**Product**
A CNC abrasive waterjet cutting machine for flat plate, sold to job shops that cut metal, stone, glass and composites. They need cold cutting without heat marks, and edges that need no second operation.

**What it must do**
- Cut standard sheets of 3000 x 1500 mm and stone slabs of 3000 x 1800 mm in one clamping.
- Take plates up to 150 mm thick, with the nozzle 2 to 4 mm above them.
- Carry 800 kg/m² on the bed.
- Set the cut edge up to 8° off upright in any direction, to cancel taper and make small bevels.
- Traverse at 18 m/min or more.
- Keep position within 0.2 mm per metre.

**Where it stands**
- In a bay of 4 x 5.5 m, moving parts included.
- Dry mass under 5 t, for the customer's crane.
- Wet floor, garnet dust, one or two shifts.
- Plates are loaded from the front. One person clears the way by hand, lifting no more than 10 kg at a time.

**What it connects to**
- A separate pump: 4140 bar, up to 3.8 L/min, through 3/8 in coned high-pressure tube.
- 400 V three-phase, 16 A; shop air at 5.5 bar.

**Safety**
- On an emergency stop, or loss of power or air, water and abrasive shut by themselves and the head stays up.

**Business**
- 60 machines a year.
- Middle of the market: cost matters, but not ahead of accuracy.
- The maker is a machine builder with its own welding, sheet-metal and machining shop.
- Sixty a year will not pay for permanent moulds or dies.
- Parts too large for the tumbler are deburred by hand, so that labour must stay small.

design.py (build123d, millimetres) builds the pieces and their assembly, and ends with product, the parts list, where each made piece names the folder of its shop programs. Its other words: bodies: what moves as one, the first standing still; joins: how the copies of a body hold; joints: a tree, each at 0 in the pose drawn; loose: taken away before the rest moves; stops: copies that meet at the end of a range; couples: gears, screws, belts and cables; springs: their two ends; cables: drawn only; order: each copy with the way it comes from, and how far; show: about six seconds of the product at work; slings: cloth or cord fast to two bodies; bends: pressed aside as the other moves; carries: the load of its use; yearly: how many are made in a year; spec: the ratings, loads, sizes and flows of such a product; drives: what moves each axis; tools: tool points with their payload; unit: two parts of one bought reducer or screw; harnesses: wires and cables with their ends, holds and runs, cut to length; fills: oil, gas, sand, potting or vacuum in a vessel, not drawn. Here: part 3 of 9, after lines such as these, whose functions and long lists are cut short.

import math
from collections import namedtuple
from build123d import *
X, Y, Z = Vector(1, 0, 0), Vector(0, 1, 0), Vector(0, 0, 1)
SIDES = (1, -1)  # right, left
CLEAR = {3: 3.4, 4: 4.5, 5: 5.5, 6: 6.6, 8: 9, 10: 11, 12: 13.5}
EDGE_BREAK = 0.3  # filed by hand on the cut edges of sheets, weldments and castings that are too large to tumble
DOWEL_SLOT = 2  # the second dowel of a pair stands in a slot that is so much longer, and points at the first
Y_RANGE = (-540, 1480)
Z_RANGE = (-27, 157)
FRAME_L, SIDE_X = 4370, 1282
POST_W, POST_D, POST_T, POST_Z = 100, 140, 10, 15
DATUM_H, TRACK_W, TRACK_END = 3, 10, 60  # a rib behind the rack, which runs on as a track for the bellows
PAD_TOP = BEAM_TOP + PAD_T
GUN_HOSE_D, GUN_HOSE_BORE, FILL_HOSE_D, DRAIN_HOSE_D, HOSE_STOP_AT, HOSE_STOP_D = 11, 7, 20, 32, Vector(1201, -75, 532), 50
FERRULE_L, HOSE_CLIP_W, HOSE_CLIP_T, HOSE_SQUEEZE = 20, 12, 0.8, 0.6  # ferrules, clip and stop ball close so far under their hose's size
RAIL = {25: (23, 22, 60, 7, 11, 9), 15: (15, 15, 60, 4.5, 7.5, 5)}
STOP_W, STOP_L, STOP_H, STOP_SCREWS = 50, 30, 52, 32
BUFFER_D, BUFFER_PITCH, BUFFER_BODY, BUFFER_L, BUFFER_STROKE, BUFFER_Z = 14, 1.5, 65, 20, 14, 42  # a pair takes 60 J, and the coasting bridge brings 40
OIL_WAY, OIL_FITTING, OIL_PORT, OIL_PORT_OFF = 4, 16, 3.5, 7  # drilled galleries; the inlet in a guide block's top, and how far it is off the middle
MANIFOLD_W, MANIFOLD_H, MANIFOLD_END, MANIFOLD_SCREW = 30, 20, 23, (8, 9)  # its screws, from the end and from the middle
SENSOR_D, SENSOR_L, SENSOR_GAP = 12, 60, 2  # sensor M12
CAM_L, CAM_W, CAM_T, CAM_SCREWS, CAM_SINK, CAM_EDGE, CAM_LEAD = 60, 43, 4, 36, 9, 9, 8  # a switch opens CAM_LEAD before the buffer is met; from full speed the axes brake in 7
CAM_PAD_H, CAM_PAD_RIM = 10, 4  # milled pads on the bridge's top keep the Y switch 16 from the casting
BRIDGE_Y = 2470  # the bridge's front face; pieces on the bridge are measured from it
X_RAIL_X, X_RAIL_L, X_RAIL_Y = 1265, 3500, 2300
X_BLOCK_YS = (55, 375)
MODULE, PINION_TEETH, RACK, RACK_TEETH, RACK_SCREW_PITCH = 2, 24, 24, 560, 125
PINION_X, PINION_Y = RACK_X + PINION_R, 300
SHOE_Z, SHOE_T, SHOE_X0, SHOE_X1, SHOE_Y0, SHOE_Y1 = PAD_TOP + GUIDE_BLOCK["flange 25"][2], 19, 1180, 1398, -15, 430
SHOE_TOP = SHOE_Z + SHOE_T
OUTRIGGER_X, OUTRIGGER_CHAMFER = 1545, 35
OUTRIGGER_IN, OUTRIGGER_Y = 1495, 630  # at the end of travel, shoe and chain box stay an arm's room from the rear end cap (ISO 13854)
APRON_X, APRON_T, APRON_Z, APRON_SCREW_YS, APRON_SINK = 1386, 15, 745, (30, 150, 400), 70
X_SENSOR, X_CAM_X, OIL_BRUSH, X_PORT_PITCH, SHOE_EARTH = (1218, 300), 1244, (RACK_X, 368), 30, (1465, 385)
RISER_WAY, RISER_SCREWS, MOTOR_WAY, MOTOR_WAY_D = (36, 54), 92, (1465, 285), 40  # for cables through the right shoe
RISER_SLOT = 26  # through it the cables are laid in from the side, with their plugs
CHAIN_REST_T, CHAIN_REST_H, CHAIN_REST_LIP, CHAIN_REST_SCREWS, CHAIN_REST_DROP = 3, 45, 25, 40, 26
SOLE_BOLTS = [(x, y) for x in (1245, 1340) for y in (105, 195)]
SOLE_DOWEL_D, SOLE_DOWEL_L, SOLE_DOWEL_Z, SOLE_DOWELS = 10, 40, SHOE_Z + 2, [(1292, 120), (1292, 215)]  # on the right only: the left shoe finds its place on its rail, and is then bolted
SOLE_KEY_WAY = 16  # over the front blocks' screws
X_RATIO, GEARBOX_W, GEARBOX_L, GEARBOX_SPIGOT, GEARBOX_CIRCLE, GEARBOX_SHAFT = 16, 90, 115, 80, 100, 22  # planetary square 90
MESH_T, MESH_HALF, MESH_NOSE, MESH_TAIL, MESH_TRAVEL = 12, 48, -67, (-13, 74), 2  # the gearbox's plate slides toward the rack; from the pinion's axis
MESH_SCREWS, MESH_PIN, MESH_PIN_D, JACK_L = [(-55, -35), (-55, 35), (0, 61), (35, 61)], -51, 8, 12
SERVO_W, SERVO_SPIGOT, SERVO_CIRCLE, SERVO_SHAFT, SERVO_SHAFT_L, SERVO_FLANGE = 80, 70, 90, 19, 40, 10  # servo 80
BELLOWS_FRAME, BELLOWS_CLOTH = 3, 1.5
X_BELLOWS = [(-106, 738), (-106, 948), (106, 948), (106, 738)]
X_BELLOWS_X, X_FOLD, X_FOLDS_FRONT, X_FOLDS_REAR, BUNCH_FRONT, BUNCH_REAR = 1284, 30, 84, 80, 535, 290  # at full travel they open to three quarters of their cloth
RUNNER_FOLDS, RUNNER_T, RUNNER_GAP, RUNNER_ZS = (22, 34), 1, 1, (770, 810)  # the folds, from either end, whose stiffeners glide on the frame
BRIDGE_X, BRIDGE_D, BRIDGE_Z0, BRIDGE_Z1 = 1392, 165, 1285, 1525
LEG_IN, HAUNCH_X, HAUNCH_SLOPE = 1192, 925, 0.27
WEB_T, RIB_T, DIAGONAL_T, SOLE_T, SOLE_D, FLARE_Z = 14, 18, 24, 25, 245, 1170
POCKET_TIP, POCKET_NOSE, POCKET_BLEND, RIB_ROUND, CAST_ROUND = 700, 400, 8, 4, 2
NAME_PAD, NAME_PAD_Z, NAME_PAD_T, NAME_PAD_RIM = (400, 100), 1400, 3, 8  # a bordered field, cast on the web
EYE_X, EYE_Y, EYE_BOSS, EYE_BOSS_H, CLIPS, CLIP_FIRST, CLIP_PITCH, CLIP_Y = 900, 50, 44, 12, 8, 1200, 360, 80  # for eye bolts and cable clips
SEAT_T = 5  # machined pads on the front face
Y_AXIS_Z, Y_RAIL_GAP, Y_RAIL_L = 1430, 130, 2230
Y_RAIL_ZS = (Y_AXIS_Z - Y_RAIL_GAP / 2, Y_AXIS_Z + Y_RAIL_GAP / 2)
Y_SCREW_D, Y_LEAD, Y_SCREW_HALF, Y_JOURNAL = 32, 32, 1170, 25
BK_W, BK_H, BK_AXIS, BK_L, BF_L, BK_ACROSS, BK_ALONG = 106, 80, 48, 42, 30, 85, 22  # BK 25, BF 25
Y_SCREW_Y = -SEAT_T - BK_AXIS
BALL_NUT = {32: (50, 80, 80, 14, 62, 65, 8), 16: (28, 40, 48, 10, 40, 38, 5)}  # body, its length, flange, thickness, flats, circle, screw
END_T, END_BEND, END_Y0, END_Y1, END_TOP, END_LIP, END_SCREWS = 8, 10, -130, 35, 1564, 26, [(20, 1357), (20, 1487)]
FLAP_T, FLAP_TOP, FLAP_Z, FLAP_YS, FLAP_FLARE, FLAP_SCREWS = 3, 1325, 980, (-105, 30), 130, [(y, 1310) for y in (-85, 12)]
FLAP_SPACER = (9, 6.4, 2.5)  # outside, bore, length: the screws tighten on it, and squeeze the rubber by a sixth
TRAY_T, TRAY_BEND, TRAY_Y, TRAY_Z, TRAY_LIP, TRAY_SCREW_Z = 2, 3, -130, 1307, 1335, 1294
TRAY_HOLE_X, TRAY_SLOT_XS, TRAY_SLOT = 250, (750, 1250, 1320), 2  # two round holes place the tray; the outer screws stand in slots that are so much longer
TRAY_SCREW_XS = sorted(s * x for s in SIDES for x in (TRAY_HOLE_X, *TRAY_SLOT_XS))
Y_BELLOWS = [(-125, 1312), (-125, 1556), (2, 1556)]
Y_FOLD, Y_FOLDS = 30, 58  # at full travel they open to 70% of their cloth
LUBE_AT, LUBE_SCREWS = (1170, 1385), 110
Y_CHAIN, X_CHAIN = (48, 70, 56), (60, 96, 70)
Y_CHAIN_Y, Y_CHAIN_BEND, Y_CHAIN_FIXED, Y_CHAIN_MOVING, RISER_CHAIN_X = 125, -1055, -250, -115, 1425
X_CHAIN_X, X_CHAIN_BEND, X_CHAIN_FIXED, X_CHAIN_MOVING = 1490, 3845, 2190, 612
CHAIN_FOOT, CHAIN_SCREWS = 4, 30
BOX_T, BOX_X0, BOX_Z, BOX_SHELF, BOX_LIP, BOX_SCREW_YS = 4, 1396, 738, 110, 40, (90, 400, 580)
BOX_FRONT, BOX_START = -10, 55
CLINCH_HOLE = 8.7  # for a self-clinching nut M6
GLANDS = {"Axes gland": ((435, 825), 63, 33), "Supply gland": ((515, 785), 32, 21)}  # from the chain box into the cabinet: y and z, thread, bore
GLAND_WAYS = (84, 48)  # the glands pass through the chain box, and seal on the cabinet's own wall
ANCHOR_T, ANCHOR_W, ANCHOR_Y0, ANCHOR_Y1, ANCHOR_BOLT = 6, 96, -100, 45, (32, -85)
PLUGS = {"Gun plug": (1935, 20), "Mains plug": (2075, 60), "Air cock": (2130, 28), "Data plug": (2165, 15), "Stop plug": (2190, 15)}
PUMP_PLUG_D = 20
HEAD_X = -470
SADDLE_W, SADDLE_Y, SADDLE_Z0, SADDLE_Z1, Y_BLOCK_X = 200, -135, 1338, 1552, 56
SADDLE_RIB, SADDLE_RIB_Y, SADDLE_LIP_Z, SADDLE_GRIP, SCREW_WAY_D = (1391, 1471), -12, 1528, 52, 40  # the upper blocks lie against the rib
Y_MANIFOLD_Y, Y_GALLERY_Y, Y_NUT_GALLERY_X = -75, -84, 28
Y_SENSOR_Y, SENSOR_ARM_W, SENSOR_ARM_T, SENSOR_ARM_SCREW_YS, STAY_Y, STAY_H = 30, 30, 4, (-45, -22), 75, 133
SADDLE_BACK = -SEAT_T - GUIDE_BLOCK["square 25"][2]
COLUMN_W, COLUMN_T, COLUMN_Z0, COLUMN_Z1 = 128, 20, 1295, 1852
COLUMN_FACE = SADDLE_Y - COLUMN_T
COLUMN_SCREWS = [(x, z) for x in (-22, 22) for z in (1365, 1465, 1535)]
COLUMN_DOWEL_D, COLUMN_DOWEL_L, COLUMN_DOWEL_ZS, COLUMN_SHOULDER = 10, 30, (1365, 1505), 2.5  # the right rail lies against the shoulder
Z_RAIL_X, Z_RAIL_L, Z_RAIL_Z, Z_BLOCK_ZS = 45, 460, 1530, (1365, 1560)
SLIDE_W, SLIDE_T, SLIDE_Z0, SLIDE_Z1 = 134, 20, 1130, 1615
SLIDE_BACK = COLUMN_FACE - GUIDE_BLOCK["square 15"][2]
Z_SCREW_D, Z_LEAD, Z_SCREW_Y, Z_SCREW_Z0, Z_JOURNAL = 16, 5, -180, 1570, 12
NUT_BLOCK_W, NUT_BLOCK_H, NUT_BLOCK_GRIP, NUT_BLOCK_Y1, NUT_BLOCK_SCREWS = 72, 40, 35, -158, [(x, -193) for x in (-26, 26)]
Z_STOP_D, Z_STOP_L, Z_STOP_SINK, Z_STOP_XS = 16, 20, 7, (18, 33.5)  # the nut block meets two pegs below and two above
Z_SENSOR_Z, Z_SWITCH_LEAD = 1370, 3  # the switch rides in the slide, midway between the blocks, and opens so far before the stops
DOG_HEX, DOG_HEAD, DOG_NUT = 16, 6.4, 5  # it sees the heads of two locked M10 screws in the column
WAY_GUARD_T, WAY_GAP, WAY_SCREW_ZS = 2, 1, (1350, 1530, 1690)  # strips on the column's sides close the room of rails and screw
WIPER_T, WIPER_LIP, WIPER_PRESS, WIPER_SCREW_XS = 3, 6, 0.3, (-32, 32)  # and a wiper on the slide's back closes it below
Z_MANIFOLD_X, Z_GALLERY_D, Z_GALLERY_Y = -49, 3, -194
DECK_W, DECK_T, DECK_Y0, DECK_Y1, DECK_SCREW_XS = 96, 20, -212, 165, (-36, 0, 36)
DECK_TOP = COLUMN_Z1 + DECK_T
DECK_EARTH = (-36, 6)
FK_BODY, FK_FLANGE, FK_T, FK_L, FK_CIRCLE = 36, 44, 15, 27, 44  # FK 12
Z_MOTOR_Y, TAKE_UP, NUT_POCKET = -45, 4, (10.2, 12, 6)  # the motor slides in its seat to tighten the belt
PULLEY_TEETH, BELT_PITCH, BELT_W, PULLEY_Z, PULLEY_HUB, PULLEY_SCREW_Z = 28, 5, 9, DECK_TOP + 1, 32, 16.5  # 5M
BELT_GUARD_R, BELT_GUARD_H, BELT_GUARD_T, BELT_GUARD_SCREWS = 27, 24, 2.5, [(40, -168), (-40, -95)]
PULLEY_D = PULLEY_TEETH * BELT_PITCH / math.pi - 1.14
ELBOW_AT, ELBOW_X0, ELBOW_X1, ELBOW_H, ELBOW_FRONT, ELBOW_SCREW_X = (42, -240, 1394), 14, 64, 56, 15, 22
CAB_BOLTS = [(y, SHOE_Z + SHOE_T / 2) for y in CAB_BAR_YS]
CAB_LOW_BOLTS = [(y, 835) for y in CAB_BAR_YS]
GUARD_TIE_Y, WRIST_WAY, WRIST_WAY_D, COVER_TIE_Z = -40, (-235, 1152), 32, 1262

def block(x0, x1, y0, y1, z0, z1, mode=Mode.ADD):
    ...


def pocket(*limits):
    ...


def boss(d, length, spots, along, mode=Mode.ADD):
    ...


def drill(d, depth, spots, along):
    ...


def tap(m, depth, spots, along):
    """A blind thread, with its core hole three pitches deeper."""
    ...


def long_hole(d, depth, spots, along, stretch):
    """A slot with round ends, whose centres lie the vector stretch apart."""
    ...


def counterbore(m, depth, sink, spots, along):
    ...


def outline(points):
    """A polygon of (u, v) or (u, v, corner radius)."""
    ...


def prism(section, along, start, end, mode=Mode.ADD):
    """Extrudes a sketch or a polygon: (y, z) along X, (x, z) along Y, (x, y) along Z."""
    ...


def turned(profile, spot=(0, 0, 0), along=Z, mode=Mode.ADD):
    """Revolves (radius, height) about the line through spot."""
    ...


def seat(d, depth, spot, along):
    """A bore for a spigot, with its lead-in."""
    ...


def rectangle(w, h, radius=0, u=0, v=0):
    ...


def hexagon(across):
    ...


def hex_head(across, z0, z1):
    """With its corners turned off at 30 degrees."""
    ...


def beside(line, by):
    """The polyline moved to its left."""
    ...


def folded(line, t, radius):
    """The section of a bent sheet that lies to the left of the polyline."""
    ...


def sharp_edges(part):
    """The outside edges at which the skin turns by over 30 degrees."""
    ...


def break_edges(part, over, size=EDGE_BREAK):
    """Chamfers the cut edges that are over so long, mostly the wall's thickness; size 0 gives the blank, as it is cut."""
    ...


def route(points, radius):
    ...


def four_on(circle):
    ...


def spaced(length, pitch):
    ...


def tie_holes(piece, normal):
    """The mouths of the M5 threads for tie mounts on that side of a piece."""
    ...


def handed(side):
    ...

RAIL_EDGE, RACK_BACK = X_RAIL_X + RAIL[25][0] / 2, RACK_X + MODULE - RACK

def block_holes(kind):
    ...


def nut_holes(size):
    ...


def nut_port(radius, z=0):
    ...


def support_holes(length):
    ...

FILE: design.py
def pulley(bore):
    """With two set screws; its teeth are left out"""
    r, hub = PULLEY_D / 2, PULLEY_HUB / 2
    with BuildPart() as part:
        turned([(bore / 2, 0), (r + 3, 0), (r + 3, 1), (r, 1), (r, BELT_W + 3), (r + 3, BELT_W + 3), (r + 3, BELT_W + 4), (hub, BELT_W + 4), (hub, 20), (bore / 2, 20)])
        for way in (X, Y):
            drill(4, hub, [(0, 0, PULLEY_SCREW_Z)], way)
    return part.part


def make_z_belt():
    with BuildPart() as part:
        with BuildSketch():
            SlotCenterToCenter(Z_MOTOR_Y - Z_SCREW_Y, PULLEY_D + 4, rotation=90)
            SlotCenterToCenter(Z_MOTOR_Y - Z_SCREW_Y, PULLEY_D, rotation=90, mode=Mode.SUBTRACT)
        extrude(amount=BELT_W)
    return part.part


def crease(k, folds, length):
    """Its place along a way cover; the odd ones point inward."""
    return BELLOWS_FRAME + 0.5 + k * (length - 2 * BELLOWS_FRAME - 1) / (2 * folds)


def bellows(line, depth, folds, length, plane):
    """A pleated way cover between two end frames; the folds point to the right of the line."""
    frame, cloth = BELLOWS_FRAME, BELLOWS_CLOTH
    rows = [(0, 0, depth), (frame, 0, depth), *[(crease(k, folds, length), k % 2 * (depth - cloth), k % 2 * (depth - cloth) + cloth) for k in range(2 * folds + 1)],
            (length - frame, 0, depth), (length, 0, depth)]
    sections = [plane * Wire.make_polygon([(u, v, at) for u, v in beside(line, -outer) + beside(line, -inner)[::-1]]) for at, outer, inner in rows]
    with BuildPart() as part:
        add(Solid.make_loft(sections, ruled=True), clean=False)
    return part.part


def x_bellows(folds, length, side):
    """Four of its stiffeners have a runner on the pad's track, and two lugs beside the beam."""
    half, top = [size - X_FOLD + BELLOWS_CLOTH / 2 for size in X_BELLOWS[2]]
    track, beam = RACK_BACK - X_BELLOWS_X, side * (SIDE_X - X_BELLOWS_X)
    with BuildSketch() as runner:
        with Locations((side * (track - TRACK_W / 2), top)):
            Rectangle(TRACK_W - 2 * RUNNER_GAP, top - PAD_TOP - DATUM_H, align=(Align.CENTER, Align.MAX))
        for s in SIDES:
            inner = beam + s * (POST_W / 2 + RUNNER_GAP)
            add(outline([(inner, RUNNER_ZS[0]), (s * half, RUNNER_ZS[0]), (s * half, RUNNER_ZS[1]), (inner, RUNNER_ZS[1])]))
    with BuildPart() as part:
        add(bellows(X_BELLOWS, X_FOLD, folds, length, Plane((0, 0, 0), -X, Y)), clean=False)
        places = [Plane.XZ.offset(-crease(k, folds, length) - RUNNER_T / 2) for n in RUNNER_FOLDS for k in (2 * n - 1, 2 * (folds - n) + 1)]
        extrude([place * face for place in places for face in runner.sketch.faces()], RUNNER_T, dir=-Y, clean=False)
    return part.part


def y_bellows(length):
    return bellows(Y_BELLOWS, Y_FOLD, Y_FOLDS, length, Plane.YZ)


def chain_links(path, size, along):
    """Side bands, pin bosses and cross bars of an energy chain along a flat path; the end links have no bars."""
    high, wide, link = size
    count = round(path.length / link)
    pins = [path @ (k / count) for k in range(count + 1)]
    links = [Location((a + b) / 2, (0, 0, math.degrees(math.atan2(b.Y - a.Y, b.X - a.X)))) for a, b in zip(pins, pins[1:])]
    with BuildSketch() as band:
        with Locations(*links):
            Rectangle(link - 4, high - 4)
        with Locations(*pins):
            Circle(high / 2 - 0.5)
    with BuildSketch() as eyes, Locations(*pins):
        Circle(high / 2 - 4)
        Circle(4, mode=Mode.SUBTRACT)
    with BuildSketch() as bars, Locations(*links[1:-1]), Locations((0, high / 2 - 5), (0, 5 - high / 2)):
        Rectangle(0.35 * link, 4)
    layers = [(eyes, -wide / 2, 1.5), (band, 1.5 - wide / 2, 5.5), (bars, 7 - wide / 2, wide - 14), (band, wide / 2 - 7, 5.5), (eyes, wide / 2 - 1.5, 1.5)]
    plane = Plane.YZ if along == X else Plane.XZ
    add([Solid.extrude(Pos(along * start) * (plane * face), along * thick) for sketch, start, thick in layers for face in sketch.sketch.faces()], clean=False)


def chain_loop(fixed, moving, bend, low, high):
    way = math.copysign(1, bend - fixed)
    with BuildLine() as line:
        Line((fixed, low), (bend, low))
        ThreePointArc((bend, low), (bend + way * (high - low) / 2, (low + high) / 2), (bend, high))
        Line((bend, high), (moving, high))
    return line.wire()


def chain_foot(size, spot, along):
    """An end bracket that stands on spot, with two screw holes across the chain."""
    with BuildPart(mode=Mode.PRIVATE) as foot:
        block(-18, 18, 4 - size[1] / 2, size[1] / 2 - 4, 0, CHAIN_FOOT)
        drill(CLEAR[6], CHAIN_FOOT, [(0, a * CHAIN_SCREWS / 2, 0) for a in SIDES], Z)
    add(Plane(spot, along, Z) * foot.part, clean=False)


Y_CHAIN_FEET = [(Y_CHAIN_FIXED - 55, BRIDGE_Z1), (HEAD_X + Y_CHAIN_MOVING, DECK_TOP)]
RISER_CHAIN_FEET = [(Y_CHAIN_FIXED + 55, BRIDGE_Z1), (RISER_CHAIN_X, SHOE_TOP)]
X_CHAIN_FEET = [(X_CHAIN_FIXED + 60, ANCHOR_T), (BRIDGE_Y + X_CHAIN_MOVING, BOX_Z + BOX_T)]
RISER_PATH = route([(Y_CHAIN_FIXED + Y_CHAIN[0] / 2, BRIDGE_Z1 + Y_CHAIN[0] / 2), (1655, BRIDGE_Z1 + Y_CHAIN[0] / 2), (RISER_CHAIN_X, 1000), (RISER_CHAIN_X, SHOE_TOP + Y_CHAIN[0] / 2)], 125)
RISER_LINKS = round(RISER_PATH.length / Y_CHAIN[2])


def make_bridge_chain():
    half = Y_CHAIN[0] / 2
    with BuildPart() as part:
        chain_links(chain_loop(Y_CHAIN_FIXED - half, HEAD_X + Y_CHAIN_MOVING + half, Y_CHAIN_BEND, BRIDGE_Z1 + half, DECK_TOP + half), Y_CHAIN, Y)
        for x, z in Y_CHAIN_FEET:
            chain_foot(Y_CHAIN, (x, 0, z), X)
    return part.part


def make_riser_chain():
    """The standing run, from the right shoe over the bridge's end."""
    with BuildPart() as part:
        chain_links(RISER_PATH, Y_CHAIN, Y)
        chain_foot(Y_CHAIN, (RISER_CHAIN_FEET[0][0], 0, BRIDGE_Z1), X)
        with BuildPart(mode=Mode.PRIVATE) as flange:
            prism(rectangle(Y_CHAIN[0], RISER_SCREWS + 16, 6), Z, 0, CHAIN_FOOT)
            prism(rectangle(*RISER_WAY, 8), Z, 0, CHAIN_FOOT, Mode.SUBTRACT)
            drill(CLEAR[6], CHAIN_FOOT, [(0, a * RISER_SCREWS / 2, 0) for a in SIDES], Z)
        add(Pos(RISER_CHAIN_X, 0, SHOE_TOP) * flange.part, clean=False)
    return part.part


CHAIN_REST_FOLDS = [(CHAIN_REST_LIP, 0), (0, 0), (0, -CHAIN_REST_H)]
CHAIN_REST_YS = [Y_CHAIN_Y + a * CHAIN_REST_SCREWS / 2 for a in SIDES]

def make_chain_rest():
    """Carries the riser chain where it leaves the bridge."""
    with BuildPart() as part:
        prism(folded(CHAIN_REST_FOLDS, CHAIN_REST_T, CHAIN_REST_T), Y, Y_CHAIN_Y - Y_CHAIN[1] / 2, Y_CHAIN_Y + Y_CHAIN[1] / 2)
        drill(CLEAR[5], CHAIN_REST_T, [(0, y, -CHAIN_REST_DROP) for y in CHAIN_REST_YS], X)
    return part.part


def make_floor_chain():
    half = X_CHAIN[0] / 2
    with BuildPart() as part:
        chain_links(chain_loop(X_CHAIN_FIXED + half, BRIDGE_Y + X_CHAIN_MOVING, X_CHAIN_BEND, ANCHOR_T + half, BOX_Z + BOX_T + half), X_CHAIN, X)
        for y, z in X_CHAIN_FEET:
            chain_foot(X_CHAIN, (0, y, z), Y)
    return part.part


ANCHOR_THREADS = [(6, ANCHOR_T, [(a * CHAIN_SCREWS / 2, 0, ANCHOR_T) for a in SIDES], -Z), (5, ANCHOR_T, tie_holes("Chain anchor", Z), -Z)]


def make_chain_anchor():
    """The fixed end of the floor chain, with two holes for the shop's floor anchors."""
    with BuildPart() as part:
        prism(rectangle(ANCHOR_W, ANCHOR_Y1 - ANCHOR_Y0, 8, 0, (ANCHOR_Y0 + ANCHOR_Y1) / 2), Z, 0, ANCHOR_T)
        drill(CLEAR[8], ANCHOR_T, [(s * ANCHOR_BOLT[0], ANCHOR_BOLT[1], 0) for s in SIDES], Z)
        for holes in ANCHOR_THREADS:
            drill(*holes)
    return part.part


def make_mains_plug():
    """IEC 60309, 16 A, three poles and earth; like the other plugs it starts where its cable goes in."""
    r = PLUGS["Mains plug"][1] / 2
    with BuildPart() as part:
        turned([(0, 0), (13, 0, 2), (15, 22), (22, 26), (r - 3, 72), (r, 74), (r, 86, 2), (24.5, 86), (24.5, 123), (21, 123), (21, 86), (0, 86)])
        with Locations((0, 0, 103.5)), PolarLocations(10.75, 4):
            Cylinder(2.5, 35)
        boss(7, 36, [(10.75, 0, 86)], Z)  # earth
    return part.part


def make_pump_plug():
    """A push-in fitting for 8 mm hose on a coupling plug."""
    r = PUMP_PLUG_D / 2
    with BuildPart() as part:
        turned([(3.6, 0), (7, 0), (7, 18), (r, 18), (r, 28), (3.6, 28)])
        coupling_nipple(28)
    return part.part


def make_round_plug():
    """M12 male, moulded on."""
    r = PLUGS["Data plug"][1] / 2
    with BuildPart() as part:
        turned([(0, 0), (4.5, 0), (6.5, 14), (6.5, 30), (r, 30), (r, 40), (6, 40), (6, 49), (4.1, 49), (4.1, 41), (0, 41)])
        with Locations((0, 0, 44)), PolarLocations(2.75, 8):
            Cylinder(0.4, 6)
    return part.part


def coupling_nipple(z):
    """The plug of a quick coupling DN 7.2."""
    turned([(3.6, z), (6, z), (6, z + 6), (4.8, z + 7), (4.8, z + 10), (6, z + 11), (6, z + 13), (5, z + 15), (5, z + 20), (3.6, z + 20)])


def make_gun_plug():
    d = PLUGS["Gun plug"][1]
    with BuildPart() as part:
        turned([(3.6, 0), (7.5, 0), (7.5, 22), (d / 2, 22), (d / 2, 32), (3.6, 32)])
        coupling_nipple(32)
        drill(GUN_HOSE_D - HOSE_SQUEEZE, FERRULE_L, [(0, 0, 0)], Z)
    return part.part


def make_air_cock():
    """Shut, it vents the machine; its lever takes a padlock."""
    r = PLUGS["Air cock"][1] / 2
    with BuildPart() as part:
        turned([(0, 0), (7, 0), (7, 18), (10, 18), (10, 28), (r, 30), (r, 52), (10, 54), (10, 68), (0, 68)])
        boss(10, r + 8, [(0, 0, 41)], X)
        prism(rectangle(16, 70, 4, 0, 61), X, r + 8, r + 11)
        drill(7, 3, [(r + 8, 0, 60)], X)
        drill(6, 68, [(0, 0, 0)], Z)
        coupling_nipple(68)
    return part.part


LUBE_OUTLETS, LUBE_SOCKET = [(x, 112, 35) for x in (20, 0, -20)], (-50, 55, 50)


def make_lubricator():
    """On its back plate at y = 0; it has three outlets and an M12 socket."""
    with BuildPart() as part:
        block(-65, 65, 0, 5, -60, 80)
        block(-42, 42, 5, 100, 20, 80)
        boss(84, 100, [(0, 52, -80)], Z)
        boss(10, 12, LUBE_OUTLETS, -Y)
        boss(12, 8, [LUBE_SOCKET], X)
        drill(CLEAR[6], 5, [(a * LUBE_SCREWS / 2, 0, 0) for a in SIDES], Y)
    return part.part


def manifold_holes(ports):
    half = max(u for u, _ in ports) + MANIFOLD_END
    return [(a * (half - MANIFOLD_SCREW[0]), MANIFOLD_SCREW[1]) for a in SIDES]


def manifold_inlet(ports, end):
    return end * (max(u for u, _ in ports) + MANIFOLD_END + 12), -4, MANIFOLD_H / 2


def manifold(ports, outlet=0):
    """Along x, with a metering valve over each port of its sole, and an inlet for 4 mm hose at either end; outlet: the height of a fitting on its top."""
    half = max(u for u, _ in ports) + MANIFOLD_END
    with BuildPart() as part:
        block(-half, half, -MANIFOLD_W / 2, MANIFOLD_W / 2, 0, MANIFOLD_H)
        for u, v in ports:
            prism([(u + a, v + b) for a, b in hexagon(10)], Z, MANIFOLD_H, MANIFOLD_H + 10)
        boss(10, 2 * half + 24, [manifold_inlet(ports, -1)], X)
        boss(9, MANIFOLD_H + outlet, [(0, 0, 0)], Z)
        drill(OIL_PORT, 6, [(u, v, 0) for u, v in ports], Z)
        drill(CLEAR[5], MANIFOLD_H, [(u, v, 0) for u, v in manifold_holes(ports)], Z)
    return part.part


def make_oil_brush():
    """From the shoe's top; its bristles end on the rack's teeth."""
    with BuildPart() as part:
        boss(8, SHOE_T, [(0, 0, 0)], -Z)
        boss(6.5, SHOE_TOP - PAD_TOP - RACK - 0.3, [(0, 0, 0)], -Z)
        prism(hexagon(12), Z, 0, 6)
        boss(9, OIL_FITTING, [(0, 0, 0)], Z)
    return part.part


def make_oil_fitting():
    """A straight push-in fitting M6 for 4 mm hose."""
    with BuildPart() as part:
        turned([(1, -5), (3, -5), (3, 0), (3.9, 0), (3.9, OIL_FITTING), (1, OIL_FITTING)])
        prism(hexagon(8), Z, OIL_FITTING - 8, OIL_FITTING - 2)
        drill(2, OIL_FITTING, [(0, 0, 0)], Z)
    return part.part


def make_switch_screw():
    with BuildPart() as part:
        hex_head(DOG_HEX, 0, DOG_HEAD)
        turned([(0, -20), (4, -20), (5, -19), (5, 0), (0, 0)])
    return part.part


def make_switch_screw_nut():
    with BuildPart() as part:
        hex_head(DOG_HEX, 0, DOG_NUT)
        drill(10, DOG_NUT, [(0, 0, 0)], Z)
    return part.part


def make_sensor():
    """Its face is at z = 0."""
    with BuildPart() as part:
        turned([(0, 0), (5.2, 0), (5.2, 1), (SENSOR_D / 2, 1), (SENSOR_D / 2, SENSOR_L - 3), (5, SENSOR_L - 3), (4, SENSOR_L), (0, SENSOR_L)])
    return part.part


def make_switch_cam():
    """From the middle between its screws."""
    with BuildPart() as part:
        prism(rectangle(CAM_W, CAM_L, 3, CAM_EDGE - CAM_W / 2), Z, 0, CAM_T)
        with Locations(*[(0, a * CAM_SCREWS / 2, CAM_T) for a in SIDES]):
            CounterSinkHole(CLEAR[4] / 2, CAM_SINK / 2, counter_sink_angle=90)
    return part.part


# ======== Bridge ========

X_BLOCK_HOLES = [(X_RAIL_X + x, at + y) for at in X_BLOCK_YS for x, y in block_holes("flange 25")]
MESH_HOLES = [(PINION_X + x, PINION_Y + y) for x, y in MESH_SCREWS]
Y_RAIL_HOLES = [(x, z) for z in Y_RAIL_ZS for x in spaced(Y_RAIL_L, RAIL[25][2])]
Y_STOP_X, Y_STOP_Z = HEAD_X + Y_RANGE[1] + SADDLE_W / 2 + BUFFER_L, Y_RAIL_ZS[1] + 2  # the nut's flange passes under the block
Y_STOP_HOLES = [(s * (Y_STOP_X + STOP_L / 2), Y_STOP_Z + a * STOP_SCREWS / 2) for s in SIDES for a in SIDES]
SUPPORT_HOLES = [(s * (Y_SCREW_HALF + x), Y_AXIS_Z + z) for s, length in zip(SIDES, (BK_L, BF_L)) for x, z in support_holes(length)]
BOX_SCREW_X = OUTRIGGER_X - BOX_LIP + 14
CHAIN_YS = [Y_CHAIN_Y + a * CHAIN_SCREWS / 2 for a in SIDES]
RISER_YS = [Y_CHAIN_Y + a * RISER_SCREWS / 2 for a in SIDES]
Y_CAMS = [(HEAD_X + end + out * (CAM_L / 2 - CAM_LEAD), Y_SENSOR_Y + CAM_W / 2 - CAM_EDGE) for end, out in zip(Y_RANGE, (-1, 1))]
Y_CAM_HOLES = [(x + a * CAM_SCREWS / 2, y) for x, y in Y_CAMS for a in SIDES]
Y_CAM_Z = BRIDGE_Z1 + CAM_PAD_H
X_PORTS = [(a * X_PORT_PITCH / 2, 0) for a in SIDES]
X_PORT_YS = [y + OIL_PORT_OFF for y in X_BLOCK_YS]
X_MANIFOLD_Y = X_PORT_YS[1] - X_PORT_PITCH / 2
X_MANIFOLD_HOLES = [(X_RAIL_X - v, X_MANIFOLD_Y + u) for u, v in manifold_holes(X_PORTS)]
X_GALLERY = (OIL_WAY, X_PORT_YS[1] - X_PORT_PITCH - SHOE_Y0 + 4, [(X_RAIL_X, SHOE_Y0, SHOE_T / 2)], Y)  # to the front block
GALLERY_PLUG = (5, 8, *X_GALLERY[2:])
SHOE_OUTLINES = {1: [(SHOE_X0, SHOE_Y0), (OUTRIGGER_X - OUTRIGGER_CHAMFER, SHOE_Y0), (OUTRIGGER_X, SHOE_Y0 + OUTRIGGER_CHAMFER), (OUTRIGGER_X, OUTRIGGER_Y), (OUTRIGGER_IN, OUTRIGGER_Y),
                     (OUTRIGGER_IN, SHOE_Y1, 12), (SHOE_X0, SHOE_Y1)],
                 -1: [(SHOE_X0, SHOE_Y0), (SHOE_X1, SHOE_Y0), (SHOE_X1, SHOE_Y1), (SHOE_X0, SHOE_Y1)]}
CABINET_THREADS = (8, 18, [(OUTRIGGER_X, y, z - SHOE_Z) for y, z in CAB_BOLTS], -X)
JACK_THREAD = (6, MESH_PIN - MESH_NOSE, [(MESH_NOSE, 0, 0)], X)


def haunch(x, above=0):
    return x, BRIDGE_Z0 - HAUNCH_SLOPE * (abs(x) - HAUNCH_X) + above


# Thread, its length, the holes' mouths, their way
BRIDGE_THREADS = [(6, 14, [(x, -SEAT_T, z) for x, z in Y_RAIL_HOLES], Y), (8, 20, [(x, -SEAT_T, z) for x, z in Y_STOP_HOLES], Y), (5, 10, [(x, 0, TRAY_SCREW_Z) for x in TRAY_SCREW_XS], Y),
                  *[(8, 16, [(s * BRIDGE_X, y, z) for y, z in END_SCREWS], X * -s) for s in SIDES], (5, 10, [(BRIDGE_X, y, BRIDGE_Z1 - CHAIN_REST_DROP) for y in CHAIN_REST_YS], -X),
                  (6, 12, [(feet[0][0], y, BRIDGE_Z1) for feet in (Y_CHAIN_FEET, RISER_CHAIN_FEET) for y in CHAIN_YS], -Z), (4, 10, [(x, y, Y_CAM_Z) for x, y in Y_CAM_HOLES], -Z),
                  *[(5, 10, tie_holes("Bridge", normal), -normal) for normal in (-X, Y, Z)]]
BRIDGE_THROUGH_THREADS = [(10, SEAT_T + WEB_T, [(x, -SEAT_T, z) for x, z in SUPPORT_HOLES], Y), (6, WEB_T, [(LUBE_AT[0] + a * LUBE_SCREWS / 2, 0, LUBE_AT[1]) for a in SIDES], Y),
                          (16, RIB_T + EYE_BOSS_H, [(s * EYE_X, EYE_Y, BRIDGE_Z1) for s in SIDES], -Z)]
SOLE_HOLES = [(d, SOLE_T, [(s * x, y, SHOE_TOP) for s in sides for x, y in spots], Z)
              for d, spots, sides in ((CLEAR[12], SOLE_BOLTS, SIDES), (SOLE_KEY_WAY, X_BLOCK_HOLES[:4], SIDES), (SOLE_DOWEL_D, SOLE_DOWELS, SIDES[:1]))]


def bridge_casting(stock=0):
    """With stock on the soles, the ends, the front pads and the cams' pads."""
    top, end, sole, foot, outer, pad = BRIDGE_Z1 - RIB_T, BRIDGE_X - RIB_T, SHOE_TOP + SOLE_T, SHOE_TOP - stock, BRIDGE_X + stock, -SEAT_T - stock
    both = lambda half: half + [(-p[0], *p[1:]) for p in half[::-1]]
    with BuildPart() as part:
        prism(both([(*haunch(HAUNCH_X), 200), (*haunch(LEG_IN), 30), (LEG_IN, foot), (outer, foot), (outer, BRIDGE_Z1)]), Y, 0, BRIDGE_D)
        for s in SIDES:
            prism([(BRIDGE_D, foot), (SOLE_D, foot), (SOLE_D, sole), (BRIDGE_D, FLARE_Z)], X, *sorted((s * LEG_IN, s * outer)))
            block(s * (LEG_IN - 8), s * outer, -10, SOLE_D, foot, sole)
            prism([(s * POCKET_NOSE, top, 25), (s * end, top, 12), (*haunch(s * end, DIAGONAL_T), 12), (*haunch(s * POCKET_NOSE, DIAGONAL_T), 25)], Y, WEB_T, SOLE_D, Mode.SUBTRACT)
            prism([(*haunch(s * (LEG_IN + RIB_T)), 12), (*haunch(s * end), 12), (s * end, sole, 8), (s * (LEG_IN + RIB_T), sole, 8)], Y, WEB_T, SOLE_D, Mode.SUBTRACT)
        prism(both([(POCKET_TIP, BRIDGE_Z0 + RIB_T, 18), (*haunch(POCKET_TIP), 18), (110, haunch(110)[1], 100)]), Y, WEB_T, BRIDGE_D, Mode.SUBTRACT)
        levels = part.faces().filter_by(Plane.XZ).group_by(Axis.Y)
        floors = [edge for face in levels.group(WEB_T) if face.center().Z > BRIDGE_Z0 for edge in face.edges()]
        fillet(floors, POCKET_BLEND)
        back = part.faces().filter_by(Plane.XZ).group_by(Axis.Y).group(BRIDGE_D)[0]
        fillet([edge for rim in back.inner_wires() for edge in rim.edges()], RIB_ROUND)
        levels = part.faces().filter_by(Plane.XZ).group_by(Axis.Y)
        fillet([edge for y in (0, BRIDGE_D) for edge in levels.group(y)[0].outer_wire().edges() if abs(edge.center().X) < LEG_IN + CAST_ROUND], CAST_ROUND)
        prism(rectangle(*NAME_PAD, NAME_PAD_RIM + 2, 0, NAME_PAD_Z), Y, WEB_T, WEB_T + 2 * NAME_PAD_T)
        prism(rectangle(*[size - 2 * NAME_PAD_RIM for size in NAME_PAD], 2, 0, NAME_PAD_Z), Y, WEB_T + NAME_PAD_T, BRIDGE_D / 2, Mode.SUBTRACT)
        boss(EYE_BOSS, EYE_BOSS_H, [(s * EYE_X, EYE_Y, top) for s in SIDES], -Z)
        for x, y in Y_CAMS:
            prism(rectangle(CAM_L + 2 * CAM_PAD_RIM, CAM_W + 2 * CAM_PAD_RIM, 6, x, y + CAM_EDGE - CAM_W / 2), Z, BRIDGE_Z1, Y_CAM_Z + stock)
        for z in Y_RAIL_ZS:
            block(-Y_RAIL_L / 2, Y_RAIL_L / 2, pad, 0, z - 15, z + 15)
        for s, length in zip(SIDES, (BK_L, BF_L)):
            block(s * Y_RAIL_L / 2, s * (Y_STOP_X + STOP_L), pad, 0, Y_STOP_Z - STOP_W / 2, Y_STOP_Z + STOP_W / 2)
            block(s * Y_SCREW_HALF, s * (Y_SCREW_HALF + length), pad, 0, Y_AXIS_Z - BK_W / 2, Y_AXIS_Z + BK_W / 2)
    return part.part


def make_bridge():
    with BuildPart() as part:
        add(bridge_casting())
        chamfer([edge for edge in sharp_edges(part) if math.isclose(abs(edge.center().X), BRIDGE_X) or edge.center().Z < SHOE_TOP + SOLE_T + EDGE_BREAK], EDGE_BREAK)
        for holes in BRIDGE_THREADS:
            tap(*holes)
        for holes in BRIDGE_THROUGH_THREADS + SOLE_HOLES:
            drill(*holes)
    return part.part


def shoe(side):
    """The plate between a leg and its guide blocks; the pinion hangs through it, and it leads the oil to the blocks."""
    with BuildPart() as part:
        prism(SHOE_OUTLINES[side], Z, 0, SHOE_T)
        counterbore(8, SHOE_T, 9, [(x, y, SHOE_T) for x, y in X_BLOCK_HOLES], -Z)
        seat(GEARBOX_SPIGOT, SHOE_T, (PINION_X, PINION_Y, SHOE_T), -Z)
        for d, spots in ((5, X_MANIFOLD_HOLES), (8, [*MESH_HOLES, OIL_BRUSH]), (MESH_PIN_D, [(PINION_X + MESH_PIN, PINION_Y)]), (12, SOLE_BOLTS), (6, [(APRON_X, y) for y in APRON_SCREW_YS]),
                         (OIL_PORT, [(X_RAIL_X, X_PORT_YS[1])])):
            drill(d, SHOE_T, [(x, y, 0) for x, y in spots], Z)
        drill(*X_GALLERY)
        tap(*GALLERY_PLUG)
        drill(OIL_PORT, SHOE_T / 2, [(X_RAIL_X, X_PORT_YS[1] - X_PORT_PITCH, SHOE_T)], -Z)
        drill(OIL_PORT, SHOE_T / 2, [(X_RAIL_X, X_PORT_YS[0], 0)], Z)
        if side > 0:
            drill(6, SHOE_T, [(RISER_CHAIN_X, y, 0) for y in RISER_YS] + [(*SHOE_EARTH, 0)], Z)
            drill(SENSOR_D, SHOE_T, [(*X_SENSOR, 0)], Z)
            drill(SOLE_DOWEL_D, SHOE_T, [(*SOLE_DOWELS[0], 0)], Z)
            long_hole(SOLE_DOWEL_D, SHOE_T, [(*SOLE_DOWELS[1], 0)], Z, Y * DOWEL_SLOT)
            drill(5, SHOE_T, tie_holes("Right shoe", Z), -Z)
            counterbore(6, SHOE_T, 7, [(BOX_SCREW_X, y, SHOE_T) for y in BOX_SCREW_YS], -Z)
            tap(*CABINET_THREADS)
            prism(rectangle(*RISER_WAY, 11, RISER_CHAIN_X, Y_CHAIN_Y), Z, 0, SHOE_T, Mode.SUBTRACT)
            pocket(RISER_CHAIN_X, OUTRIGGER_X, Y_CHAIN_Y - RISER_SLOT / 2, Y_CHAIN_Y + RISER_SLOT / 2, 0, SHOE_T)
            seat(MOTOR_WAY_D, SHOE_T, (*MOTOR_WAY, SHOE_T), -Z)
        handed(side)
    return part.part


def make_right_shoe():
    return shoe(1)


def make_left_shoe():
    return shoe(-1)


def make_drive_plate():
    """A planetary square 90 mount, either way up. Its jack screw bears on a pin in the shoe, and draws the pinion into the rack; four screws in slots then clamp it."""
    half, (tail_x, tail_y) = MESH_T / 2, MESH_TAIL
    with BuildPart() as part:
        prism([(MESH_NOSE, -MESH_HALF, 5), (MESH_HALF, -MESH_HALF, 5), (MESH_HALF, tail_y, 5), (tail_x, tail_y, 5), (tail_x, MESH_HALF, 8), (MESH_NOSE, MESH_HALF, 5)], Z, -half, half)
        for s in SIDES:
            seat(GEARBOX_SPIGOT, MESH_T, (0, 0, s * half), Z * -s)
        with BuildSketch() as slots:
            with Locations(*MESH_SCREWS):
                SlotCenterToCenter(MESH_TRAVEL, CLEAR[8])
            with Locations((MESH_PIN, 0)):
                SlotCenterToCenter(MESH_TRAVEL, MESH_PIN_D + 0.2)
        extrude(slots.sketch, half, both=True, mode=Mode.SUBTRACT)
        drill(6, MESH_T, [(x, y, -half) for x, y in four_on(GEARBOX_CIRCLE)], Z)
        drill(*JACK_THREAD)
    return part.part


def make_pinion_apron():
    """Screwed on from below, so that it comes off with the bridge in place."""
    with BuildPart() as part:
        block(-APRON_T / 2, APRON_T / 2, SHOE_Y0, SHOE_Y1, APRON_Z, SHOE_Z)
        counterbore(6, SHOE_Z - APRON_Z, APRON_SINK, [(0, y, APRON_Z) for y in APRON_SCREW_YS], Z)
    return part.part


BOX_NOSE = [(BOX_X0, BOX_FRONT), (OUTRIGGER_X - OUTRIGGER_CHAMFER, BOX_FRONT), (OUTRIGGER_X, BOX_FRONT + OUTRIGGER_CHAMFER), (OUTRIGGER_X, BOX_START)]
BOX_FOLDS = [(OUTRIGGER_X - BOX_SHELF, BOX_Z), (OUTRIGGER_X, BOX_Z), (OUTRIGGER_X, SHOE_Z), (OUTRIGGER_X - BOX_LIP, SHOE_Z)]
BOX_THREADS = (5, BOX_T, tie_holes("Chain box", Z), -Z)
BOX_NUT_HOLES = [(CLINCH_HOLE, BOX_T, spots, along) for spots, along in (([(BOX_SCREW_X, y, SHOE_Z - BOX_T) for y in BOX_SCREW_YS], Z), ([(OUTRIGGER_X - BOX_T, y, z) for y, z in CAB_LOW_BOLTS], X),
                                                                       ([(X_CHAIN_X + a * CHAIN_SCREWS / 2, X_CHAIN_FEET[1][0] - BRIDGE_Y, BOX_Z) for a in SIDES], Z))]


def make_chain_box(edge=EDGE_BREAK):
    """Hangs under the right shoe: the floor chain ends on its shelf, and the cabinet leans on its side."""
    with BuildPart() as part:
        prism(folded(BOX_NOSE, BOX_T, BOX_T), Z, BOX_Z + 3 * BOX_T, SHOE_Z - 3 * BOX_T)
        prism(folded(BOX_FOLDS, BOX_T, BOX_T), Y, BOX_START, OUTRIGGER_Y)
        break_edges(part, BOX_T, edge)
        for holes in (BOX_THREADS, *BOX_NUT_HOLES):
            drill(*holes)
        for d, (spot, _, _) in zip(GLAND_WAYS, GLANDS.values()):
            drill(d, BOX_T, [(OUTRIGGER_X, *spot)], -X)
    return part.part


END_FOLDS = [(END_T, BRIDGE_Z0), (END_T, END_TOP), (END_T - END_LIP, END_TOP + END_LIP)]
FLAP_THREADS = (6, END_T, [(0, y, z) for y, z in FLAP_SCREWS], X)
END_MOTOR_HOLES = [(0, Y_SCREW_Y + y, Y_AXIS_Z + z) for y, z in four_on(SERVO_CIRCLE)]
TRAY_FOLDS = [(TRAY_Y, TRAY_LIP), (TRAY_Y, TRAY_Z), (-TRAY_T, TRAY_Z), (-TRAY_T, BRIDGE_Z0)]


def bridge_end(side, edge=0):
    """The right one centres the servo 80 on its gearbox, and has a lip over the bellows."""
    with BuildPart() as part:
        prism(folded(END_FOLDS if side > 0 else END_FOLDS[:2], END_T, END_BEND), Y, END_Y0, END_Y1)
        prism([(END_Y0, BRIDGE_Z0 - 1), (END_Y0 + 35, BRIDGE_Z0 - 1), (END_Y0, TRAY_Z)], X, 0, END_T, Mode.SUBTRACT)
        break_edges(part, END_T, edge)
        drill(CLEAR[8], END_T, [(0, y, z) for y, z in END_SCREWS], X)
        if side > 0:
            seat(SERVO_SPIGOT, END_T, (END_T, Y_SCREW_Y, Y_AXIS_Z), -X)
            drill(CLEAR[6], END_T, END_MOTOR_HOLES, X)
        else:
            drill(*FLAP_THREADS)
        handed(side)
    return part.part


def make_right_bridge_end(edge=EDGE_BREAK):
    return bridge_end(1, edge)


def make_left_bridge_end():
    return bridge_end(-1)


def make_splash_flap():
    """Hangs from the left bridge end."""
    front, back = FLAP_YS
    with BuildPart() as part:
        prism([(front, FLAP_TOP, 6), (back, FLAP_TOP, 6), (back, FLAP_Z, 10), (front - FLAP_FLARE, FLAP_Z, 10)], X, -FLAP_T, 0)
        drill(FLAP_SPACER[0] + 0.5, FLAP_T, [(0, y, z) for y, z in FLAP_SCREWS], -X)
    return part.part


def make_bellows_tray(edge=EDGE_BREAK):
    with BuildPart() as part:
        prism(folded(TRAY_FOLDS, TRAY_T, TRAY_BEND), X, 1 - BRIDGE_X, BRIDGE_X - 1)
        break_edges(part, TRAY_T, edge)
        drill(CLEAR[5], TRAY_T, [(s * TRAY_HOLE_X, -TRAY_T, TRAY_SCREW_Z) for s in SIDES], Y)
        long_hole(CLEAR[5], TRAY_T, [(s * x, -TRAY_T, TRAY_SCREW_Z) for s in SIDES for x in TRAY_SLOT_XS], Y, X * TRAY_SLOT)
    return part.part


# ======== Carriage and Z slide ========

Y_BLOCK_HOLES = [(s * Y_BLOCK_X + along, z + across) for s in SIDES for z in Y_RAIL_ZS for across, along in block_holes("square 25")]
Z_RAIL_HOLES = [(s * Z_RAIL_X, Z_RAIL_Z + z) for s in SIDES for z in spaced(Z_RAIL_L, RAIL[15][2])]
Z_BLOCK_HOLES = [(s * Z_RAIL_X + across, z + along) for s in SIDES for z in Z_BLOCK_ZS for across, along in block_holes("square 15")]
ELBOW_HOLES = [(ELBOW_SCREW_X, ELBOW_AT[2] + z) for z in (-2, 14)]
SLIDE_MIDDLE = SLIDE_BACK - SLIDE_T / 2
Y_BLOCK_PORTS = [(s * Y_BLOCK_X + way * OIL_PORT_OFF, z) for z, way in zip(Y_RAIL_ZS, SIDES) for s in SIDES]
NUT_INLET = nut_port(BALL_NUT[32][5] / 2)
NUT_INLET_Y, NUT_INLET_Z = Y_SCREW_Y - NUT_INLET.Y, Y_AXIS_Z + NUT_INLET.X
Y_PORTS = [(x, Y_GALLERY_Y - Y_MANIFOLD_Y) for x, _ in Y_BLOCK_PORTS] + [(Y_NUT_GALLERY_X, NUT_INLET_Y - Y_MANIFOLD_Y)]
Y_GALLERIES = [(OIL_WAY, SADDLE_Z1 - z + 4, [(x, Y_GALLERY_Y, SADDLE_Z1)], -Z) for x, z in Y_BLOCK_PORTS] + [
    (OIL_WAY, SADDLE_Z1 - NUT_INLET_Z + 3, [(Y_NUT_GALLERY_X, NUT_INLET_Y, SADDLE_Z1)], -Z), (OIL_PORT, SADDLE_W / 2 - Y_NUT_GALLERY_X + 3, [(SADDLE_W / 2, NUT_INLET_Y, NUT_INLET_Z)], -X)]
SHOULDER_X = Z_RAIL_X + RAIL[15][0] / 2
Z_BLOCK_PORTS = {s: [z - s * OIL_PORT_OFF for z in Z_BLOCK_ZS] for s in SIDES}
Z_MANIFOLD_Z = sum(Z_BLOCK_ZS) / 2
Z_PORTS = [(z - Z_MANIFOLD_Z, Z_RAIL_X + Z_MANIFOLD_X) for s in SIDES for z in Z_BLOCK_PORTS[s]]
Z_GALLERIES = (Z_GALLERY_D, SLIDE_W / 2 + Z_RAIL_X + 3, [(SLIDE_W / 2, Z_GALLERY_Y, z) for z in Z_BLOCK_PORTS[1]], -X)  # across to the right blocks
COLUMN_MIDDLE = SADDLE_Y - COLUMN_T / 2
SPLASH_PLATE_Z = COLUMN_Z0 - FLAP_SPACER[2] - WAY_GUARD_T
Z_TARGETS = [Z_SENSOR_Z + end + out * (DOG_HEX / 2 - Z_SWITCH_LEAD) for end, out in zip(Z_RANGE, (-1, 1))]
Z_STOPS = [(s * x, COLUMN_FACE, z) for x, z in zip(Z_STOP_XS, (SLIDE_Z1 + Z_RANGE[0] - Z_STOP_D / 2, SLIDE_Z1 + NUT_BLOCK_H + Z_RANGE[1] + Z_STOP_D / 2)) for s in SIDES]
Z_MOTOR_HOLES = [(x, Z_MOTOR_Y + y) for x, y in four_on(SERVO_CIRCLE)]
SENSOR_ARM_FOLDS = [(SENSOR_ARM_SCREW_YS[0] - 10, 0), (STAY_Y, 0), (STAY_Y, STAY_H)]

def make_saddle():
    """On four square blocks 25; it is the nut housing 32 too, and leads the oil to all five."""
    half, (nut, nut_l, *_) = SADDLE_W / 2, BALL_NUT[32]
    with BuildPart() as part:
        block(-half, half, SADDLE_Y, SADDLE_BACK, SADDLE_Z0, SADDLE_Z1)
        block(-half, half, SADDLE_BACK, SADDLE_RIB_Y, *SADDLE_RIB)
        block(-half, half, SADDLE_BACK, SADDLE_RIB_Y, SADDLE_LIP_Z, SADDLE_Z1)
        seat(nut, nut_l + 2, (half, Y_SCREW_Y, Y_AXIS_Z), -X)
        drill(SCREW_WAY_D, SADDLE_W, [(half, Y_SCREW_Y, Y_AXIS_Z)], -X)
        tap(8, 18, [(half, Y_SCREW_Y + y, Y_AXIS_Z + z) for z, y in nut_holes(32)], -X)
        counterbore(6, SADDLE_BACK - SADDLE_Y, SADDLE_BACK - SADDLE_Y - SADDLE_GRIP, [(x, SADDLE_Y, z) for x, z in Y_BLOCK_HOLES], Y)
        tap(8, 18, [(x, SADDLE_Y, z) for x, z in COLUMN_SCREWS], Y)
        drill(COLUMN_DOWEL_D, 16, [(0, SADDLE_Y, z) for z in COLUMN_DOWEL_ZS], Y)
        tap(5, 12, [(u, Y_MANIFOLD_Y + v, SADDLE_Z1) for u, v in manifold_holes(Y_PORTS)] + [(0, y, SADDLE_Z1) for y in SENSOR_ARM_SCREW_YS] + tie_holes("Saddle", Z), -Z)
        for gallery in Y_GALLERIES:
            drill(*gallery)
        drill(4.5, SADDLE_BACK - Y_GALLERY_Y, [(x, SADDLE_BACK, z) for x, z in Y_BLOCK_PORTS], -Y)
    return part.part


def make_sensor_arm():
    """Holds the Y switch over the bridge's top in a sensor bracket M12; the saddle's cables are tied to its upright."""
    with BuildPart() as part:
        prism(folded(SENSOR_ARM_FOLDS, SENSOR_ARM_T, SENSOR_ARM_T), X, -SENSOR_ARM_W / 2, SENSOR_ARM_W / 2)
        fillet(part.edges().filter_by(Axis.Z).group_by(Axis.Y)[0] + part.edges().filter_by(Axis.Y).group_by(Axis.Z)[-1], 6)
        drill(SENSOR_D + 0.5, SENSOR_ARM_T, [(0, Y_SENSOR_Y, 0)], Z)
        drill(CLEAR[5], SENSOR_ARM_T, [(0, y, 0) for y in SENSOR_ARM_SCREW_YS], Z)
    return part.part


def make_column():
    """The bed of two rails 15."""
    with BuildPart() as part:
        block(-COLUMN_W / 2, COLUMN_W / 2, COLUMN_FACE, SADDLE_Y, COLUMN_Z0, COLUMN_Z1)
        block(SHOULDER_X, COLUMN_W / 2, COLUMN_FACE - COLUMN_SHOULDER, COLUMN_FACE, COLUMN_Z0, COLUMN_Z1)
        counterbore(8, COLUMN_T, 9, [(x, COLUMN_FACE, z) for x, z in COLUMN_SCREWS], Y)
        drill(COLUMN_DOWEL_D, COLUMN_T, [(0, COLUMN_FACE, COLUMN_DOWEL_ZS[0])], Y)
        long_hole(COLUMN_DOWEL_D, COLUMN_T, [(0, COLUMN_FACE, COLUMN_DOWEL_ZS[1])], Y, Z * DOWEL_SLOT)
        tap(4, 12, [(x, COLUMN_FACE, z) for x, z in Z_RAIL_HOLES], Y)
        drill(6, COLUMN_T, Z_STOPS, Y)
        drill(10, COLUMN_T, [(0, COLUMN_FACE, z) for z in Z_TARGETS], Y)
        tap(6, 14, [(x, COLUMN_MIDDLE, COLUMN_Z0) for x in WIPER_SCREW_XS], Z)
        for s in SIDES:
            tap(4, 10, [(s * COLUMN_W / 2, COLUMN_MIDDLE, z) for z in WAY_SCREW_ZS], X * -s)
        tap(8, 20, [(x, COLUMN_MIDDLE, COLUMN_Z1) for x in DECK_SCREW_XS], -Z)
    return part.part


def make_way_guard(edge=EDGE_BREAK):
    """For either side of the column; the slide runs past its front edge, and the cover laps over it."""
    with BuildPart() as part:
        prism([(SLIDE_BACK + WAY_GAP, SPLASH_PLATE_Z, 1), (SADDLE_Y - WAY_GAP, SPLASH_PLATE_Z, 1), (SADDLE_Y - WAY_GAP, COLUMN_Z1, 3), (SLIDE_BACK + WAY_GAP, COLUMN_Z1, 3)], X, -WAY_GUARD_T / 2, WAY_GUARD_T / 2)
        break_edges(part, WAY_GUARD_T, edge)
        drill(CLEAR[4], WAY_GUARD_T, [(-WAY_GUARD_T / 2, COLUMN_MIDDLE, z) for z in WAY_SCREW_ZS], X)
    return part.part


def column_sole(front, t, hole):
    with BuildPart() as part:
        prism(rectangle(COLUMN_W - 0.4, SADDLE_Y - front, 1, 0, (SADDLE_Y + front) / 2), Z, 0, t)
        drill(hole, t, [(x, COLUMN_MIDDLE, 0) for x in WIPER_SCREW_XS], Z)
    return part.part


def make_way_wiper():
    """Drawn free: its lip bears on the slide's back over the whole stroke."""
    return column_sole(SLIDE_BACK - WIPER_PRESS, WIPER_T, FLAP_SPACER[0] + 0.5)


def make_splash_plate():
    """Clamps the wiper under the column, and takes what piercing throws up."""
    return column_sole(SLIDE_BACK + WIPER_LIP, WAY_GUARD_T, CLEAR[6])


def make_deck():
    """Carries the Z drive (FK 12 mount, a sliding seat for a servo 80) and the end of the bridge chain."""
    half, knee = DECK_W / 2, Z_MOTOR_Y + DECK_W / 2
    with BuildPart() as part:
        prism([(-half, DECK_Y0, 10), (half, DECK_Y0, 10), (half, knee, 10), (Y_CHAIN_MOVING + 90, DECK_Y1, 10), (Y_CHAIN_MOVING - 25, DECK_Y1, 10), (Y_CHAIN_MOVING - 25, 2 * Y_CHAIN_Y - DECK_Y1, 10),
               (-half, knee + 20, 30)], Z, 0, DECK_T)
        seat(FK_BODY, DECK_T, (0, Z_SCREW_Y, 0), Z)
        drill(4, DECK_T, [(x, Z_SCREW_Y + y, 0) for x, y in four_on(FK_CIRCLE)], Z)
        with BuildSketch() as slots:
            with Locations((0, Z_MOTOR_Y)):
                SlotCenterToCenter(TAKE_UP, SERVO_SPIGOT + 0.2, rotation=90)
            with Locations(*Z_MOTOR_HOLES):
                SlotCenterToCenter(TAKE_UP, CLEAR[6], rotation=90)
        extrude(slots.sketch, DECK_T, mode=Mode.SUBTRACT)
        for x, y in Z_MOTOR_HOLES:
            prism(rectangle(NUT_POCKET[0], NUT_POCKET[1] + TAKE_UP, 3.5, x, y), Z, DECK_T - NUT_POCKET[2], DECK_T, Mode.SUBTRACT)
        drill(6, DECK_T, [(Y_CHAIN_MOVING, y, 0) for y in CHAIN_YS] + [(*DECK_EARTH, 0)], Z)
        drill(5, DECK_T, tie_holes("Deck", Z), -Z)
        counterbore(8, DECK_T, 9, [(x, COLUMN_MIDDLE, DECK_T) for x in DECK_SCREW_XS], -Z)
        tap(4, 10, [(x, y, DECK_T) for x, y in BELT_GUARD_SCREWS], -Z)
    return part.part


def make_belt_guard():
    with BuildPart() as part:
        for x, y in BELT_GUARD_SCREWS:
            prism(rectangle(26, 14, 4, x - math.copysign(6, x), y), Z, 0, 4)
        for wall, mode in ((BELT_GUARD_T, Mode.ADD), (0, Mode.SUBTRACT)):
            with BuildSketch() as plan, Locations((0, (Z_MOTOR_Y + Z_SCREW_Y) / 2)):
                SlotCenterToCenter(Z_MOTOR_Y - Z_SCREW_Y, 2 * (BELT_GUARD_R + wall), rotation=90)
            extrude(plan.sketch, BELT_GUARD_H + wall, mode=mode)
        drill(CLEAR[4], 4, [(x, y, 0) for x, y in BELT_GUARD_SCREWS], Z)
        for s in SIDES:
            prism(rectangle(2.5, 6, 0, s * 6, GUARD_TIE_Y), Z, BELT_GUARD_H, BELT_GUARD_H + BELT_GUARD_T, Mode.SUBTRACT)  # for a cable tie
    return part.part


def make_z_stop():
    r = Z_STOP_D / 2
    with BuildPart() as part:
        turned([(0, 0), (r - 0.5, 0), (r, 0.5), (r, Z_STOP_L - 0.5), (r - 0.5, Z_STOP_L), (0, Z_STOP_L)])
        counterbore(6, Z_STOP_L, Z_STOP_SINK, [(0, 0, Z_STOP_L)], -Z)
    return part.part
